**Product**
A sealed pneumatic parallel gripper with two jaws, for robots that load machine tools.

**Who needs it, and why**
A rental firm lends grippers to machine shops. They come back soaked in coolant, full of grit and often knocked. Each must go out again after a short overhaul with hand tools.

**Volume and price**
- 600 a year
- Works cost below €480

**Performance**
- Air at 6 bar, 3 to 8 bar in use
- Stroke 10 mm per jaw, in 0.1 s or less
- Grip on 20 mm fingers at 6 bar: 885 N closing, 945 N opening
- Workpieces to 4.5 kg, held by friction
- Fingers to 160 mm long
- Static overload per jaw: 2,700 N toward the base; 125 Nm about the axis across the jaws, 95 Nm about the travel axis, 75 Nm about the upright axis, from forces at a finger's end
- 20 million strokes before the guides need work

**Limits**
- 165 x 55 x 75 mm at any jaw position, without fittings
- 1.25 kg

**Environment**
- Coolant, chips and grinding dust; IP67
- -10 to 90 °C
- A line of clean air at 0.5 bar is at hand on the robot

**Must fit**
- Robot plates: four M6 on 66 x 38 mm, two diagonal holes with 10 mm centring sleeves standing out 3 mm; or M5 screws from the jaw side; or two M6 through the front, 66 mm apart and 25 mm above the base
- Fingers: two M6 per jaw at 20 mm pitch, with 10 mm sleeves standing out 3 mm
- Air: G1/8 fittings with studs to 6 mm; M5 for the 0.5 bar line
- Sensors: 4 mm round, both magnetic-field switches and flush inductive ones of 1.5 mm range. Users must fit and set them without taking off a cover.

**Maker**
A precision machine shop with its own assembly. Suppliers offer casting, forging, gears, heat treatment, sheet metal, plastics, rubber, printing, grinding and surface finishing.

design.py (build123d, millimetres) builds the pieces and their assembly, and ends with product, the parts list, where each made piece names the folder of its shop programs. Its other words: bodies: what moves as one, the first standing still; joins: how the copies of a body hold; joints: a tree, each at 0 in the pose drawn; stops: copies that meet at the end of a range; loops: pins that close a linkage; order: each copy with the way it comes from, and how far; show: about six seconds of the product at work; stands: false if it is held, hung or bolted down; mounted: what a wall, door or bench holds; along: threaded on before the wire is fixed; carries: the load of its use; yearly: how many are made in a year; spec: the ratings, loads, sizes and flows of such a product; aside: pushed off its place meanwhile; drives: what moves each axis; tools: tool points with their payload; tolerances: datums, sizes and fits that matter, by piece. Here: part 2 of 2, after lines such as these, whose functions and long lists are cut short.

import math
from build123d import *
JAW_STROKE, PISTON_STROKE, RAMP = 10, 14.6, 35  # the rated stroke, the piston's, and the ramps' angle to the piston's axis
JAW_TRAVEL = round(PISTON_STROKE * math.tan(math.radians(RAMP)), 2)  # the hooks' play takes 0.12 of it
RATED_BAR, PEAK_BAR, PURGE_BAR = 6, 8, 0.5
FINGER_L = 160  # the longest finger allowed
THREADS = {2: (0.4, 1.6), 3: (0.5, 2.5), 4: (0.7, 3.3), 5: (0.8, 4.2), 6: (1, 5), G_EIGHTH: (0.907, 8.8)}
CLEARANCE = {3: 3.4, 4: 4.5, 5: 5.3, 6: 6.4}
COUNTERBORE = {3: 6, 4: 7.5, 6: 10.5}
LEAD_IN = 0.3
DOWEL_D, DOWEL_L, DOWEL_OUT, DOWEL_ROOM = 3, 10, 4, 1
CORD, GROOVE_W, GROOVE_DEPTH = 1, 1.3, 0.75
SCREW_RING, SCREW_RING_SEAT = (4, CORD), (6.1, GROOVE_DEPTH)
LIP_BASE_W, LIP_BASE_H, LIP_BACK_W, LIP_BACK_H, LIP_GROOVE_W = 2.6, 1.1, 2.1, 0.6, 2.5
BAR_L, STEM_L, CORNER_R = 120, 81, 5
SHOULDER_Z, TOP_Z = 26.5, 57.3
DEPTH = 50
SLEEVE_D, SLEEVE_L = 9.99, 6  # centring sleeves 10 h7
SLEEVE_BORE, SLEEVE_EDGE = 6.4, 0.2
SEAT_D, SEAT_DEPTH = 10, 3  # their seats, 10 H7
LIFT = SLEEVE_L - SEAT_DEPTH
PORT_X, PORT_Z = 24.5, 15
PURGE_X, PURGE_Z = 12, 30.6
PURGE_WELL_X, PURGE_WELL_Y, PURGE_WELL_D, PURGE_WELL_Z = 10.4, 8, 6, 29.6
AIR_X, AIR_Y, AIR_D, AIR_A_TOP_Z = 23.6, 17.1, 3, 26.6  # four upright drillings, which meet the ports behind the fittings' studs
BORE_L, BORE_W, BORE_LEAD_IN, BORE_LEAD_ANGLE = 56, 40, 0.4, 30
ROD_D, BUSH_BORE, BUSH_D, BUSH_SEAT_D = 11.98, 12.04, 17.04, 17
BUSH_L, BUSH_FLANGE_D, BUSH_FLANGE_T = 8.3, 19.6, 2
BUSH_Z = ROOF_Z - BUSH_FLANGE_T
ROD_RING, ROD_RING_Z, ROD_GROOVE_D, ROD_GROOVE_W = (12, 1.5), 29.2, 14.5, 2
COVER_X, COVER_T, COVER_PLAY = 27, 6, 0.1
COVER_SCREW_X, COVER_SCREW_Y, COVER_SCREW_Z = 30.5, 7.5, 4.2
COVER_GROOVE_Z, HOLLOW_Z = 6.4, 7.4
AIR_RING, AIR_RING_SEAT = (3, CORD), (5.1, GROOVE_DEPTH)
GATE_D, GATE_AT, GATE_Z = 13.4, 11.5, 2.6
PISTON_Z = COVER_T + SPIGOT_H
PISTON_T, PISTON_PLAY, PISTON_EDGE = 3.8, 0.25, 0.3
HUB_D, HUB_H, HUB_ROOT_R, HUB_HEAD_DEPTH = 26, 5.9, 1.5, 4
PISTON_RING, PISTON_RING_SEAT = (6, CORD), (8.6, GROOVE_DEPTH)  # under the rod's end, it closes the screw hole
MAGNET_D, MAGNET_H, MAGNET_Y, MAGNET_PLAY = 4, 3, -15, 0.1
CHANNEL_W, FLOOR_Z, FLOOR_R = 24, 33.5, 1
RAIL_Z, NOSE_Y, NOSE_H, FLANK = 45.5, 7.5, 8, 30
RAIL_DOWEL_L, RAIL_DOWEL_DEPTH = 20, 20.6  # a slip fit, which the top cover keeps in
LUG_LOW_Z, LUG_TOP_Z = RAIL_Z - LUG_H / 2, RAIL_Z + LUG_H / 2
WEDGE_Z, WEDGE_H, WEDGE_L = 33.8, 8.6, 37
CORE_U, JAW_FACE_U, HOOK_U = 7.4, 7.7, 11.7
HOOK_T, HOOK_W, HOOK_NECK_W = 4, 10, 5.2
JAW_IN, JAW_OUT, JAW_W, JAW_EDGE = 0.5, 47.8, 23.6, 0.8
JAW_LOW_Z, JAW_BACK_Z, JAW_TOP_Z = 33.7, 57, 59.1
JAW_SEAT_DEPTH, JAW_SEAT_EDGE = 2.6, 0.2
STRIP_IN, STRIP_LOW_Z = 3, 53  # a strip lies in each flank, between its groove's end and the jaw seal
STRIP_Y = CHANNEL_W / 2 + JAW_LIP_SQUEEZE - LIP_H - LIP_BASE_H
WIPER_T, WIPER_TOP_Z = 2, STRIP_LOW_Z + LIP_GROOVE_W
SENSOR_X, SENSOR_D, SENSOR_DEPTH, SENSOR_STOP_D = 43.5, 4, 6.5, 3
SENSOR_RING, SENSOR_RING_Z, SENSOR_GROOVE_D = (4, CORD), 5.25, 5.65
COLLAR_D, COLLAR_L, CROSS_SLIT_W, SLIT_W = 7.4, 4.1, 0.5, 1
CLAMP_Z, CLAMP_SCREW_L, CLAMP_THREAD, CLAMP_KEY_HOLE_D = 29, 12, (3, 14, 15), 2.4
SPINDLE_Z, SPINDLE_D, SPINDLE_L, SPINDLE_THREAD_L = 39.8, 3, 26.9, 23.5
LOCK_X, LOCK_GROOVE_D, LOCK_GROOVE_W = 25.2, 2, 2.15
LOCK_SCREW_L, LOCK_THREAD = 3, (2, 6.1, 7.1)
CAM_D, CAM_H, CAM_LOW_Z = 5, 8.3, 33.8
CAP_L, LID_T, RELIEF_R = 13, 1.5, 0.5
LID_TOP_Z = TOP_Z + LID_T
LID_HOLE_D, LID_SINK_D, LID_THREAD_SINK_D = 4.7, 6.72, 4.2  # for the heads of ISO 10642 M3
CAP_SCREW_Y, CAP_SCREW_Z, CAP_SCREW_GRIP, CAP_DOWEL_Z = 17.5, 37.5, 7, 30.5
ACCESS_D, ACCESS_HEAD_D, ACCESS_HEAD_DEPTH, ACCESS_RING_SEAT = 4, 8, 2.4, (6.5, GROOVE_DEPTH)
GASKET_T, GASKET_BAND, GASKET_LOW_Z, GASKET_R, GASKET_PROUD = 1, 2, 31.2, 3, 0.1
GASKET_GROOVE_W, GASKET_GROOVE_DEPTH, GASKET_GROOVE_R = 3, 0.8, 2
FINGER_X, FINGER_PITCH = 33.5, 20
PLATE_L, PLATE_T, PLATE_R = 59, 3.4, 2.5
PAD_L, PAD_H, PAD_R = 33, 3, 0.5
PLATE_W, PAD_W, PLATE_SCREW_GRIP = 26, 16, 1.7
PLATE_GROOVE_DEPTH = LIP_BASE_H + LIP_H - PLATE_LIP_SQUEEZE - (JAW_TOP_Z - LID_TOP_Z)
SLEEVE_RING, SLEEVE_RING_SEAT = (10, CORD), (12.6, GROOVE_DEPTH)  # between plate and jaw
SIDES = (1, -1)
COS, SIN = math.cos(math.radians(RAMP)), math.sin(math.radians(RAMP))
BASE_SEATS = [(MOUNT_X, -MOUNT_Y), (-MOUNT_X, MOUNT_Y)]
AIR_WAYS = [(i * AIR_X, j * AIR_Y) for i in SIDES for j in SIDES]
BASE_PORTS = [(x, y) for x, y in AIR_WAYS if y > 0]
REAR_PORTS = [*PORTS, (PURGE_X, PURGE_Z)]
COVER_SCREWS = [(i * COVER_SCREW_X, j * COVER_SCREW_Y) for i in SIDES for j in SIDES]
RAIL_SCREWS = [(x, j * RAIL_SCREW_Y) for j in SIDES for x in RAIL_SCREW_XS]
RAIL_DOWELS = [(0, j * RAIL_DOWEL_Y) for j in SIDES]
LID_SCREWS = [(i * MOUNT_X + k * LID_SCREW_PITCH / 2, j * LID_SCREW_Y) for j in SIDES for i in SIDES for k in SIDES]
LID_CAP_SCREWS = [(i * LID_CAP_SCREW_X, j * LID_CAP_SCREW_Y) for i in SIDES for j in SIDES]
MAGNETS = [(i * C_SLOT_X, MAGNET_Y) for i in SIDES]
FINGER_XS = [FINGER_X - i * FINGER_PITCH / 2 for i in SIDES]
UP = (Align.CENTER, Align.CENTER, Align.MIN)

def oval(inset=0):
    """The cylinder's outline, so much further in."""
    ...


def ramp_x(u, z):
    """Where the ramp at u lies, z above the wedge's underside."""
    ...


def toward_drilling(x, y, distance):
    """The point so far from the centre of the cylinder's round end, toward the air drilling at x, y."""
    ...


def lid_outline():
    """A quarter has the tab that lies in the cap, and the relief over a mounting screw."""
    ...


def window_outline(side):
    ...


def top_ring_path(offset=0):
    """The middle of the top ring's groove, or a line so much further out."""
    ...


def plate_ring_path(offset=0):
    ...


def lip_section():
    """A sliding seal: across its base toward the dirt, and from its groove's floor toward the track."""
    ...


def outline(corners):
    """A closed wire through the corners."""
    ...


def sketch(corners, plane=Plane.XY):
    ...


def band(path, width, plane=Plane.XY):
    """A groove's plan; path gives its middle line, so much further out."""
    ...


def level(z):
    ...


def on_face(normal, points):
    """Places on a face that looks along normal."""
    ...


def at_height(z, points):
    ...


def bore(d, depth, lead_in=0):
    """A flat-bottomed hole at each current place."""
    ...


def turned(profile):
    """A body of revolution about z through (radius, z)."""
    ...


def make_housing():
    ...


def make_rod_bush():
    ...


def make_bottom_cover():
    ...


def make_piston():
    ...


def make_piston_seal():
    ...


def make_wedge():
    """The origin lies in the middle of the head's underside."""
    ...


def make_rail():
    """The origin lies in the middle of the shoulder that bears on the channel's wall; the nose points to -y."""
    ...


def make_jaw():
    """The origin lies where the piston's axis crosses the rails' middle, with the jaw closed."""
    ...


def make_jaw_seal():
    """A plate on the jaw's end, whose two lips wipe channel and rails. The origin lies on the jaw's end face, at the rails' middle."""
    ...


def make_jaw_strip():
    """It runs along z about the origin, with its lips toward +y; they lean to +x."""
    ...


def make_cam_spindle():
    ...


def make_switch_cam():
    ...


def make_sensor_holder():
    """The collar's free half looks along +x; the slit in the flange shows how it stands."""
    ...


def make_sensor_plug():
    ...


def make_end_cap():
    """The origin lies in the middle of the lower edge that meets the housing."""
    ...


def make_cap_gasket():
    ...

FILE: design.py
def make_top_cover():
    with BuildPart() as lid:
        extrude(sketch(lid_outline()), LID_T, dir=(0, 0, 1))
        for side in SIDES:
            extrude(sketch(window_outline(side)), LID_T, dir=(0, 0, 1), mode=Mode.SUBTRACT)
        with Locations(*at_height(LID_T, LID_SCREWS + LID_CAP_SCREWS)):
            bore(LID_HOLE_D, LID_T, (LID_SINK_D - LID_HOLE_D) / 2)
    return lid.part


def make_sliding_plate():
    with BuildPart() as plate:
        with BuildSketch():
            RectangleRounded(PLATE_L, PLATE_W, PLATE_R)
        extrude(amount=PLATE_T)
        with BuildSketch(level(PLATE_T)):
            RectangleRounded(PAD_L, PAD_W, PAD_R)
        extrude(amount=PAD_H)
        extrude(band(plate_ring_path, LIP_GROOVE_W), PLATE_GROOVE_DEPTH, dir=(0, 0, 1), mode=Mode.SUBTRACT)
        with Locations(*[(x - FINGER_X, 0, PLATE_T + PAD_H) for x in FINGER_XS]):
            bore(SEAT_D, PLATE_T + PAD_H, LEAD_IN)
        with Locations(*on_face((0, 0, -1), [(x - FINGER_X, 0, 0) for x in FINGER_XS])):
            bore(*SLEEVE_RING_SEAT)
        with Locations(*on_face((0, 0, -1), [(x - FINGER_X, 0, GROOVE_DEPTH) for x in FINGER_XS])):
            bore(SEAT_D, 1, SLEEVE_EDGE)
        with Locations((0, 0, PLATE_T + PAD_H)):
            bore(CLEARANCE[3], PLATE_T + PAD_H)
            bore(COUNTERBORE[3], PLATE_T + PAD_H - PLATE_SCREW_GRIP)
    return plate.part


def make_plate_ring():
    """A frame that keeps its groove's shape. The origin lies in the middle of its back, and the lips point down."""
    path = outline(plate_ring_path())
    outward = Vector(0, 0, 1).cross(path % 0)
    outward *= math.copysign(1, outward.dot(path @ 0))
    with BuildPart() as ring:
        sweep(sketch(lip_section(), Plane(path @ 0, x_dir=outward, z_dir=outward.cross(Vector(0, 0, -1)))), path=path)
    return ring.part


def make_centring_sleeve():
    with BuildPart() as sleeve:
        Cylinder(SLEEVE_D / 2, SLEEVE_L, align=UP)
        chamfer(sleeve.edges().filter_by(GeomType.CIRCLE), SLEEVE_EDGE)
        Hole(SLEEVE_BORE / 2)
    return sleeve.part


# Standard parts

def socket(key, top, depth):
    with BuildSketch(level(top)) as hexagon:
        RegularPolygon(key / 2, 6, major_radius=False)
    extrude(hexagon.sketch, -depth, mode=Mode.SUBTRACT)


def shank(d, length):
    tip = 0.12 * d
    return [(d / 2, tip - length), (d / 2 - tip, -length), (0, -length)]


def make_cap_screw(d, length, head_d, head_h, key):
    edge = head_h / 10
    with BuildPart() as screw:
        turned([(0, head_h), (head_d / 2 - edge, head_h), (head_d / 2, head_h - edge), (head_d / 2, 0), (d / 2, 0), *shank(d, length)])
        socket(key, head_h, 0.55 * head_h)
    return screw.part


def make_countersunk_screw(d, length, head_d, key):
    with BuildPart() as screw:
        turned([(0, 0), (head_d / 2, 0), (d / 2, (d - head_d) / 2), *shank(d, length)])
        socket(key, 0, 0.44 * d)
    return screw.part


def make_button_screw(d, length, head_d, head_h, key):
    with BuildPart() as screw:
        turned([(0, head_h), (head_d / 2, head_h), (head_d / 2, 0), (d / 2, 0), *shank(d, length)])
        fillet(screw.edges().group_by(Axis.Z)[-1], 0.85 * head_h)
        socket(key, head_h, 0.55 * head_h)
    return screw.part


def make_set_screw(d, length, key):
    with BuildPart() as screw:
        turned([(0, 0), (d / 2, 0), *shank(d, length)])
        socket(key, 0, 0.39 * min(length, 1.5 * d))
    return screw.part


def make_dowel(length=DOWEL_L):
    """Its lead stands on z = 0."""
    r, lead = DOWEL_D / 2, 0.5
    with BuildPart() as dowel:
        turned([(0, 0), (r - lead * math.tan(math.radians(15)), 0), (r, lead), (r, length, 0.08 * DOWEL_D), (0, length)])
    return dowel.part


def make_o_ring(inner_d, cord):
    with BuildPart() as ring:
        Torus((inner_d + cord) / 2, cord / 2)
    return ring.part


def make_laid_o_ring(corners, cord):
    """An O-ring as it lies in a groove that isn't round."""
    path = outline(corners)
    with BuildPart() as ring:
        with BuildSketch(Plane(path @ 0, z_dir=path % 0)):
            Circle(cord / 2)
        sweep(path=path)
    return ring.part


def make_magnet():
    with BuildPart() as magnet:
        Cylinder(MAGNET_D / 2, MAGNET_H, align=UP)
        chamfer(magnet.edges().filter_by(GeomType.CIRCLE), 0.15)
    return magnet.part


def place(x, y, z, way=(0, 0, 1)):
    """A place in the gripper, with the piece's z along way."""
    return Plane((x, y, z + LIFT), z_dir=way).location


if __name__ == "__main__":
    base = Pos(0, 0, LIFT)
    halves = [base, base * Rot(0, 0, 180)]  # right, left
    rail, jaw, jaw_seal, strip, spindle, cam = make_rail(), make_jaw(), make_jaw_seal(), make_jaw_strip(), make_cam_spindle(), make_switch_cam()
    holder, plug, cap, gasket = make_sensor_holder(), make_sensor_plug(), make_end_cap(), make_cap_gasket()
    plate, plate_ring, sleeve, magnet, dowel = make_sliding_plate(), make_plate_ring(), make_centring_sleeve(), make_magnet(), make_dowel()
    rail_dowel = make_dowel(RAIL_DOWEL_L)
    air_ring, sensor_ring, screw_ring, sleeve_ring = (make_o_ring(*ring) for ring in (AIR_RING, SENSOR_RING, SCREW_RING, SLEEVE_RING))
    rail_screw, cover_screw, cap_screw = make_cap_screw(4, 12, 7, 4, 3), make_cap_screw(4, 8, 7, 4, 3), make_cap_screw(3, 12, 5.5, 3, 2.5)
    plate_screw, lid_screw, access_screw = make_cap_screw(3, 6, 5.5, 2, 2), make_countersunk_screw(3, 6, LID_SINK_D, 2), make_button_screw(ACCESS_D, 6, 7.6, 2.2, 2.5)
    port_plug, base_plug, clamp_screw, lock_screw = make_set_screw(5, 4, 2.5), make_set_screw(3, 2.5, 1.5), make_set_screw(3, CLAMP_SCREW_L, 1.5), make_set_screw(2, LOCK_SCREW_L, 0.9)
    along_x, downward = Rot(0, 90, 0), Rot(180, 0, 0)
    strips = [Plane(((STRIP_IN + JAW_OUT) / 2, j * STRIP_Y, STRIP_LOW_Z + LIP_GROOVE_W / 2), x_dir=(0, 0, 1), z_dir=(-j, 0, 0)).location for j in SIDES]
    sleeve_z, access_x = JAW_TOP_Z - JAW_SEAT_DEPTH, BAR_L / 2 + CAP_L - ACCESS_HEAD_DEPTH
    assembly = Compound(children=[
        base * make_housing(),  # Housing-1
        base * Pos(0, 0, BUSH_Z) * make_rod_bush(),  # Rod bush-1
        base * make_bottom_cover(),  # Bottom cover-1
        base * Pos(0, 0, PISTON_Z) * make_piston(),  # Piston-1
        base * Pos(0, 0, PISTON_Z + PISTON_T / 2) * make_piston_seal(),  # Piston seal-1
        base * Pos(0, 0, WEDGE_Z) * make_wedge(),  # Wedge-1
        base * Pos(0, 0, TOP_Z) * make_top_cover(),  # Top cover-1
        *[half * Pos(0, CHANNEL_W / 2, RAIL_Z) * rail for half in halves],  # Rail
        *[half * Pos(0, 0, RAIL_Z) * jaw for half in halves],  # Jaw
        *[half * Pos(JAW_OUT, 0, RAIL_Z) * jaw_seal for half in halves],  # Jaw seal
        *[half * flank * strip for half in halves for flank in strips],  # Jaw strip
        *[half * Pos(JAW_OUT + WIPER_T, 0, SPINDLE_Z) * along_x * spindle for half in halves],  # Cam spindle
        *[half * Pos(SENSOR_X, 0, CAM_LOW_Z) * cam for half in halves],  # Switch cam
        *[half * Pos(SENSOR_X, 0, SHOULDER_Z) * holder for half in halves],  # Sensor holder
        *[half * Pos(SENSOR_X, 0, SHOULDER_Z) * plug for half in halves],  # Sensor plug
        *[half * Pos(BAR_L / 2, 0, SHOULDER_Z) * cap for half in halves],  # End cap
        *[half * Plane.YZ.location * Pos(0, SHOULDER_Z, (BAR_L + GASKET_GROOVE_DEPTH - GASKET_T) / 2) * gasket for half in halves],  # Cap gasket
        *[half * Pos(FINGER_X, 0, JAW_TOP_Z) * plate for half in halves],  # Sliding plate
        *[half * Pos(FINGER_X, 0, JAW_TOP_Z + PLATE_GROOVE_DEPTH) * plate_ring for half in halves],  # Plate ring
        *[half * Pos(x, 0, z) * sleeve for half in halves for z in (sleeve_z, sleeve_z + SLEEVE_L) for x in FINGER_XS],  # Centring sleeve
        *[Pos(x, y, 0) * sleeve for x, y in BASE_SEATS],  # Centring sleeve
        *[place(x, y, PISTON_Z + PISTON_T - MAGNET_H - MAGNET_PLAY) * magnet for x, y in MAGNETS],  # Magnet
        *[place(x, y, TOP_Z - RAIL_DOWEL_DEPTH) * rail_dowel for x, y in RAIL_DOWELS],  # Rail dowel
        *[half * Pos(BAR_L / 2 + DOWEL_OUT - DOWEL_L, j * CAP_SCREW_Y, CAP_DOWEL_Z) * along_x * dowel for half in halves for j in SIDES],  # Dowel
        place(0, 0, ROD_RING_Z) * make_o_ring(*ROD_RING),  # Rod ring-1
        place(0, 0, PISTON_Z - GROOVE_DEPTH / 2) * make_o_ring(*PISTON_RING),  # Piston ring-1
        *[place(i * SENSOR_X, 0, SHOULDER_Z + SENSOR_RING_Z) * sensor_ring for i in SIDES],  # Sensor ring
        place(0, 0, COVER_GROOVE_Z + GROOVE_W / 2) * make_laid_o_ring(oval(GROOVE_DEPTH / 2), CORD),  # Cover ring-1
        place(0, 0, TOP_Z - GROOVE_DEPTH / 2) * make_laid_o_ring(top_ring_path(), CORD),  # Top ring-1
        *[place(x, y, COVER_T - GROOVE_DEPTH / 2) * air_ring for x, y in AIR_WAYS],  # Air ring
        *[half * Pos(x, 0, JAW_TOP_Z + GROOVE_DEPTH / 2) * sleeve_ring for half in halves for x in FINGER_XS],  # Sleeve ring
        *[half * Pos(FINGER_X, 0, JAW_TOP_Z - GROOVE_DEPTH / 2) * screw_ring for half in halves],  # Screw ring
        *[half * Pos(access_x - GROOVE_DEPTH / 2, 0, SPINDLE_Z) * along_x * screw_ring for half in halves],  # Screw ring
        place(0, 0, PISTON_Z - HUB_H + HUB_HEAD_DEPTH, (0, 0, -1)) * make_cap_screw(6, 14, 10, 4, 4),  # Piston screw-1
        *[place(x, y, LUG_TOP_Z) * rail_screw for x, y in RAIL_SCREWS],  # Rail screw
        *[place(x, y, COVER_SCREW_Z, (0, 0, -1)) * cover_screw for x, y in COVER_SCREWS],  # Cover screw
        *[half * Pos(BAR_L / 2 + CAP_SCREW_GRIP, j * CAP_SCREW_Y, CAP_SCREW_Z) * along_x * cap_screw for half in halves for j in SIDES],  # Cap screw
        *[half * Pos(access_x, 0, SPINDLE_Z) * along_x * access_screw for half in halves],  # Access screw
        *[place(x, y, LID_TOP_Z) * lid_screw for x, y in LID_SCREWS + LID_CAP_SCREWS],  # Top screw
        *[half * Pos(FINGER_X, 0, JAW_TOP_Z + PLATE_SCREW_GRIP) * plate_screw for half in halves],  # Plate screw
        *[place(x, DEPTH / 2, z, (0, 1, 0)) * port_plug for x, z in REAR_PORTS],  # Port plug
        *[place(x, y, 0, (0, 0, -1)) * base_plug for x, y in BASE_PORTS],  # Base plug
        *[half * Pos(SENSOR_X + COLLAR_D / 2 + CLAMP_SCREW_L, 0, CLAMP_Z) * along_x * clamp_screw for half in halves],  # Clamp screw
        *[half * Pos(LOCK_X, 0, SPINDLE_Z - LOCK_GROOVE_D / 2 - LOCK_SCREW_L) * downward * lock_screw for half in halves],  # Lock screw
    ])


def copies(name, first, last=None):
    return [f"{name}-{n}" for n in range(first, (last or first) + 1)]


def put(names, way, travel):
    return {"put": names, "from": list(way), "travel": travel}


def jaw_core(n):
    return [f"{name}-{n}" for name in ("Jaw", "Jaw seal", "Cam spindle", "Switch cam", "Lock screw")] + copies("Jaw strip", 2 * n - 1, 2 * n)


def jaw_parts(n):
    return jaw_core(n) + [f"{name}-{n}" for name in ("Sliding plate", "Plate ring", "Plate screw", "Screw ring")] + copies("Sleeve ring", 2 * n - 1, 2 * n) + copies("Centring sleeve", 4 * n - 3, 4 * n)


def thread(male, d, start, end):
    return [{"male": male, "d": d, "pitch": THREADS[d][0], "from": start, "to": end}]


ABOVE, BELOW = (0, 0, 1), (0, 0, -1)
ENDS = {1: 1, 2: -1}  # copy number: the side that it stands on
PISTON_AREA = math.pi * BORE_W ** 2 / 4 + (BORE_L - BORE_W) * BORE_W
CLOSING_AREA = PISTON_AREA - math.pi * ROD_D ** 2 / 4  # both sides sweep 54 cm3 a cycle
SEAT_Z = LIFT + JAW_TOP_Z + PLATE_T + PAD_H
ANODISED, STEEL = "#f4f4e8 anodised", "#bfbfb5 nickel"
STAINLESS = {"material": "stainless steel", "finish": "stainless steel"}

product = {
    "name": "Sealed pneumatic parallel gripper",
    "yearly": 600,
    "pieces": {
        "Housing": {"folder": "housing", "material": "aluminium 7075-T6", "finish": ANODISED},
        "Rod bush": {"folder": "rod_bush", "material": "phosphor bronze", "finish": "bronze"},
        "Bottom cover": {"folder": "bottom_cover", "material": "aluminium 6061-T6", "finish": ANODISED},
        "Piston": {"folder": "piston", "material": "aluminium 7075-T6", "finish": ANODISED},
        "Piston seal": {"folder": "piston_seal", "material": "rubber NBR", "finish": "black rubber"},
        "Wedge": {"folder": "wedge", "material": "tool steel O1", "finish": "steel"},
        "Top cover": {"folder": "top_cover", "material": "stainless steel 304", "finish": "#f0f0e6 passivated"},
        "Rail": {"folder": "rail", "material": "stainless steel 420", "finish": "stainless steel"},
        "Jaw": {"folder": "jaw", "material": "case-hardening steel 16MnCr5", "finish": "blackened steel"},
        "Jaw seal": {"folder": "jaw_seal", "material": "rubber NBR", "finish": "#0a8fd8 rubber"},
        "Jaw strip": {"folder": "jaw_strip", "material": "rubber NBR", "finish": "#0a8fd8 rubber"},
        "Cam spindle": {"folder": "cam_spindle", "material": "stainless steel 303", "finish": "stainless steel",
                        "threads": thread(True, SPINDLE_D, [0, 0, -SPINDLE_L], [0, 0, SPINDLE_THREAD_L - SPINDLE_L])},
        "Switch cam": {"folder": "switch_cam", "material": "free-cutting steel 11SMnPb30", "finish": "zinc steel",
                       "threads": thread(False, SPINDLE_D, [CAM_D / 2, 0, SPINDLE_Z - CAM_LOW_Z], [-CAM_D / 2, 0, SPINDLE_Z - CAM_LOW_Z])},
        "Sensor holder": {"folder": "sensor_holder", "material": "acetal (POM)", "finish": "black plastic"},
        "Sensor plug": {"folder": "sensor_plug", "material": "acetal (POM)", "finish": "black plastic"},
        "End cap": {"folder": "end_cap", "material": "aluminium 6061-T6", "finish": ANODISED},
        "Cap gasket": {"folder": "cap_gasket", "material": "rubber NBR", "finish": "black rubber"},
        "Sliding plate": {"folder": "sliding_plate", "material": "steel C45", "finish": STEEL},
        "Plate ring": {"folder": "plate_ring", "material": "rubber NBR", "finish": "black rubber"},
        "Centring sleeve": {"folder": "centring_sleeve", "material": "stainless steel 420", "finish": "stainless steel"},
        "Magnet": {"bought": "MAGNET 4x3"},  # in grade N42H, for 90 C
        "Rail dowel": {"bought": "hardened dowel pin 3 m6 x 20, steel, ISO 8734", "material": "hardened steel, 60 HRC", "finish": "ground steel", "grams": 1.1},
        "Dowel": {"bought": "hardened dowel pin 3 m6 x 10, steel, ISO 8734", "material": "hardened steel, 60 HRC", "finish": "ground steel", "grams": 0.55},
        "Rod ring": {"bought": "ORING 12x1.5", "material": "rubber NBR"},
        "Cover ring": {"bought": "O-ring 48 x 1, NBR 70", "material": "rubber NBR", "finish": "black rubber", "grams": 0.15},
        "Top ring": {"bought": "O-ring 117 x 1, NBR 70", "material": "rubber NBR", "finish": "black rubber", "grams": 0.35},
        "Piston ring": {"bought": "ORING 6x1", "material": "rubber NBR"},
        "Sensor ring": {"bought": "ORING 4x1", "material": "rubber NBR"},
        "Screw ring": {"bought": "ORING 4x1", "material": "rubber NBR"},
        "Air ring": {"bought": "ORING 3x1", "material": "rubber NBR"},
        "Sleeve ring": {"bought": "ORING 10x1", "material": "rubber NBR"},
        "Piston screw": {"bought": "low head socket screw DIN 7984 M6x14", "material": "steel", "finish": "zinc steel", "grams": 5, "threads": thread(True, 6, [0, 0, 0], [0, 0, -14])},
        "Rail screw": {"bought": "ISO4762 M4x12"},
        "Cover screw": {"bought": "ISO4762 M4x8", **STAINLESS},
        "Cap screw": {"bought": "ISO4762 M3x12", **STAINLESS},
        "Access screw": {"bought": "ISO7380 M4x6", **STAINLESS},
        "Top screw": {"bought": "ISO10642 M3x6", **STAINLESS},
        "Plate screw": {"bought": "low head socket screw DIN 7984 M3x6", **STAINLESS, "grams": 0.65, "threads": thread(True, 3, [0, 0, 0], [0, 0, -6])},
        "Port plug": {"bought": "ISO4026 M5x4", **STAINLESS},
        "Base plug": {"bought": "ISO4026 M3x2.5", **STAINLESS},
        "Clamp screw": {"bought": "ISO4026 M3x12", **STAINLESS},
        "Lock screw": {"bought": "ISO4026 M2x3"},
    },
    # Each switch cam is set by its spindle, with the access screw out, and then moves with its jaw
    "bodies": {
        "body": ["Housing-1"],
        "piston": ["Piston-1", "Piston seal-1", "Piston ring-1", "Wedge-1", "Piston screw-1", *copies("Magnet", 1, 2)],
        "right jaw": jaw_parts(1),
        "left jaw": jaw_parts(2),
    },
    # The port and base plugs have thread sealant; all other screws but the clamp and access screws have thread locker
    "joins": [
        *[[f"Magnet-{n}", "Piston-1", "glue"] for n in ENDS],
        *[[name, "Housing-1", "press"] for name in ["Rod bush-1", *copies("Sensor holder", 1, 2), *copies("Dowel", 1, 4)]],
        *[[f"Plate ring-{n}", f"Sliding plate-{n}", "press"] for n in ENDS],
        # A plug is pushed into its ring, whose grip holds it while the collar is slack
        *[[f"Sensor plug-{n}", f"Sensor ring-{n}", "press"] for n in ENDS],
        # The jaws' sleeves lie two high in their seats, until the user's fingers shut them in
        *[[name, f"Jaw-{n}", "rests"] for n in ENDS for name in copies("Centring sleeve", 4 * n - 3, 4 * n - 2)],
        *[[f"Centring sleeve-{k + 2}", f"Centring sleeve-{k}", "rests"] for n in ENDS for k in (4 * n - 3, 4 * n - 2)],
        # The base's sleeves lie between the housing and the user's adapter plate
        *[[name, "Housing-1", "rests"] for name in copies("Centring sleeve", 9, 10)],
        # The rails' dowels stand loose in their holes, under the top cover
        *[[name, "Housing-1", "rests"] for name in copies("Rail dowel", 1, 2)],
    ],
    # The rod bush's press fit seals the cylinder, and sets the rod's play
    "tolerances": {"Rod bush": {"general": "ISO 2768-mK",
                                "features": [{"at": [BUSH_D / 2, 0, BUSH_L / 2], "size": "js7", "ra": 0.8},
                                             *[{"at": [BUSH_BORE / 2, 0, ROD_RING_Z - BUSH_Z + i * ROD_GROOVE_W], "size": "JS7", "ra": 0.8} for i in SIDES]]}},
    "joints": [
        {"name": "piston", "type": "slide", "on": "body", "moves": "piston", "at": [0, 0, LIFT + ROD_RING_Z], "axis": [0, 0, 1], "range": [0, PISTON_STROKE]},
        {"name": "right jaw", "type": "slide", "on": "body", "moves": "right jaw", "at": [FINGER_X, 0, LIFT + RAIL_Z], "axis": [1, 0, 0], "range": [0, JAW_TRAVEL]},
        {"name": "left jaw", "type": "slide", "on": "body", "moves": "left jaw", "at": [-FINGER_X, 0, LIFT + RAIL_Z], "axis": [-1, 0, 0], "range": [0, JAW_TRAVEL]},
    ],
    # Each wing of the wedge runs in its jaw's T-slot
    "loops": [{"type": "slot", "between": [name, "piston"], "at": [i * ramp_x(HOOK_U + HOOK_T / 2, WEDGE_H / 2), 0, LIFT + WEDGE_Z + WEDGE_H / 2], "axis": [0, 1, 0], "along": [-i * SIN, 0, COS]}
              for name, i in (("right jaw", 1), ("left jaw", -1))],
    "stops": [{"joint": "piston", "at": 0, "between": ["Piston-1", "Bottom cover-1"]}, {"joint": "piston", "at": PISTON_STROKE, "between": ["Piston-1", "Rod bush-1"]}],
    # Supply: air at 3 to 8 bar from a 5/2 valve outside. The gripper has no electric part and no cable.
    "drives": [{"joint": "piston", "by": ["Housing-1", "Piston-1"], "rated": round(CLOSING_AREA * RATED_BAR / 10), "peak": round(CLOSING_AREA * PEAK_BAR / 10), "speed": 200, "brake": False}],
    "tools": [{"on": f"Sliding plate-{n}", "at": [i * FINGER_X, 0, SEAT_Z], "payload_kg": 2.25} for n, i in ENDS.items()],  # 4.5 kg in a friction grip, an estimate
    "order": [
        put(["Housing-1"], ABOVE, 60),
        {"group": "rod bush", "steps": [put(["Rod bush-1"], ABOVE, 10), put(["Rod ring-1"], ABOVE, 8)]},
        put(["@rod bush"], BELOW, 35),
        *[{"group": f"holder {n}", "steps": [put([f"Sensor holder-{n}"], ABOVE, 10), put([f"Sensor ring-{n}"], BELOW, 8)]} for n in ENDS],
        *[put([f"@holder {n}"], BELOW, 30) for n in ENDS],
        put(copies("Sensor plug", 1, 2), BELOW, 30),
        *[put([f"Clamp screw-{n}", *copies("Dowel", 2 * n - 1, 2 * n)], (i, 0, 0), 20) for n, i in ENDS.items()],
        put(copies("Port plug", 1, 3), (0, 1, 0), 10),
        *[{"group": f"jaw {n}", "steps": [put([f"Jaw-{n}"], ABOVE, 30), put([f"Jaw strip-{2 * n - 1}"], (0, i, 0), 6), put([f"Jaw strip-{2 * n}"], (0, -i, 0), 6),
                                          put([f"Jaw seal-{n}"], (i, 0, 0), 10), put([f"Switch cam-{n}"], BELOW, 12),
                                          put([f"Cam spindle-{n}"], (i, 0, 0), 30), put([f"Lock screw-{n}"], BELOW, 8)]} for n, i in ENDS.items()],
        *[{"put": [f"Rail-{n}"], "path": [[0, -8 * i, 0], [0, 0, 25]]} for n, i in ENDS.items()],
        put(copies("Rail dowel", 1, 2), ABOVE, 25),
        put(copies("Rail screw", 1, 8), ABOVE, 25),
        *[put([f"@jaw {n}"], (i, 0, 0), 65) for n, i in ENDS.items()],
        # The jaws stand out at both ends, and the wings draw them in as the wedge goes down
        {**put(["Wedge-1"], ABOVE, 50), "aside": {name: [i * WEDGE_L / 2, 0, 0] for n, i in ENDS.items() for name in jaw_core(n)}},
        {"group": "piston", "steps": [put(["Piston-1"], ABOVE, 15), put(copies("Magnet", 1, 2), ABOVE, 8), put(["Piston seal-1"], ABOVE, 8), put(["Piston ring-1"], ABOVE, 8)]},
        put(["@piston"], BELOW, 20),
        put(["Piston screw-1"], BELOW, 25),
        {"group": "bottom cover", "steps": [put(["Bottom cover-1"], ABOVE, 15), put(["Cover ring-1"], ABOVE, 8), put(copies("Air ring", 1, 4), ABOVE, 8), put(copies("Base plug", 1, 2), BELOW, 8)]},
        put(["@bottom cover"], BELOW, 15),
        put(copies("Cover screw", 1, 4), BELOW, 15),
        *[{"group": f"cap {n}", "steps": [put([f"End cap-{n}"], ABOVE, 35), put([f"Cap gasket-{n}"], (-i, 0, 0), 6), put([f"Screw ring-{n + 2}"], (i, 0, 0), 8),
                                          put([f"Access screw-{n}"], (i, 0, 0), 12)]} for n, i in ENDS.items()],
        *[step for n, i in ENDS.items() for step in (put([f"@cap {n}"], (i, 0, 0), 15), put(copies("Cap screw", 2 * n - 1, 2 * n), (i, 0, 0), 22))],
        put(["Top ring-1"], ABOVE, 10),
        put(["Top cover-1"], ABOVE, 10),
        put(copies("Top screw", 1, 12), ABOVE, 10),
        put(copies("Centring sleeve", 1, 2) + copies("Centring sleeve", 5, 6), ABOVE, 10),
        put(copies("Sleeve ring", 1, 4) + copies("Screw ring", 1, 2), ABOVE, 10),
        *[{"group": f"plate {n}", "steps": [put([f"Sliding plate-{n}"], ABOVE, 10), put([f"Plate ring-{n}"], BELOW, 6)]} for n in ENDS],
        *[put([f"@plate {n}"], ABOVE, 12) for n in ENDS],
        put(copies("Plate screw", 1, 2), ABOVE, 12),
        put(copies("Centring sleeve", 3, 4) + copies("Centring sleeve", 7, 8), ABOVE, 10),
        put(copies("Centring sleeve", 9, 10), BELOW, 10),
    ],
    "show": [{"move": {"piston": stroke}, "seconds": seconds} for seconds in (1.5, 0.8, 0.7) for stroke in (PISTON_STROKE, 0)],
    "carries": [{"on": [f"Sliding plate-{n}"], "newtons": 2700} for n in ENDS],
    "stands": False,
    "mounted": ["Housing-1"],
    "spec": {
        "size": [146, 50, 71.5],
        "grams": 1160,
        "ip": 67,  # only while purge air is connected
        "mates": [["Housing-1", "G1/8"], ["Housing-1", "M5"], ["Housing-1", "M6"], ["Jaw-1", "M6"], ["Jaw-2", "M6"]],
        "work": [{"drive": "piston", "by": "fluid", "out": name, "travel": JAW_STROKE, "newtons": 885 / 2, "rated": round(CLOSING_AREA * RATED_BAR / 10)} for name in ("right jaw", "left jaw")],
        "loads": [{"in": "Housing-1", "bar": PEAK_BAR}, {"in": "Bottom cover-1", "bar": PEAK_BAR}, {"joint": "right jaw", "newtons": 945 / 2}, {"joint": "left jaw", "newtons": 945 / 2},
                  # The static moments of 125, 95 and 75 N m, as forces on the longest finger
                  *[{"on": "Jaw-1", "newtons": round(1000 * moment / FINGER_L), "way": way, "at": [FINGER_X + out, 0, SEAT_Z + up]}
                    for moment, way, out, up in ((125, [1, 0, 0], 0, FINGER_L), (95, [0, 1, 0], 0, FINGER_L), (75, [0, 1, 0], FINGER_L, 0))]],
        "flows": [
            {"of": "air", "bar": PEAK_BAR, "in": [-PORT_X, 2 - DEPTH / 2, LIFT + PORT_Z], "out": [-BORE_W / 2, 0, LIFT + SHOULDER_Z - 5], "bore": 2.4},
            {"of": "air", "bar": PEAK_BAR, "in": [PORT_X, 2 - DEPTH / 2, LIFT + PORT_Z], "out": [*toward_drilling(AIR_X, -AIR_Y, GATE_AT), LIFT + (GATE_Z + PISTON_Z) / 2], "bore": 2.4},
            {"of": "air", "bar": PURGE_BAR, "in": [PURGE_X, 2 - DEPTH / 2, LIFT + PURGE_Z], "out": [PURGE_WELL_X / 2, -PURGE_WELL_Y - 1, LIFT + FLOOR_Z + 2], "bore": 2.4},
        ],
    },
}
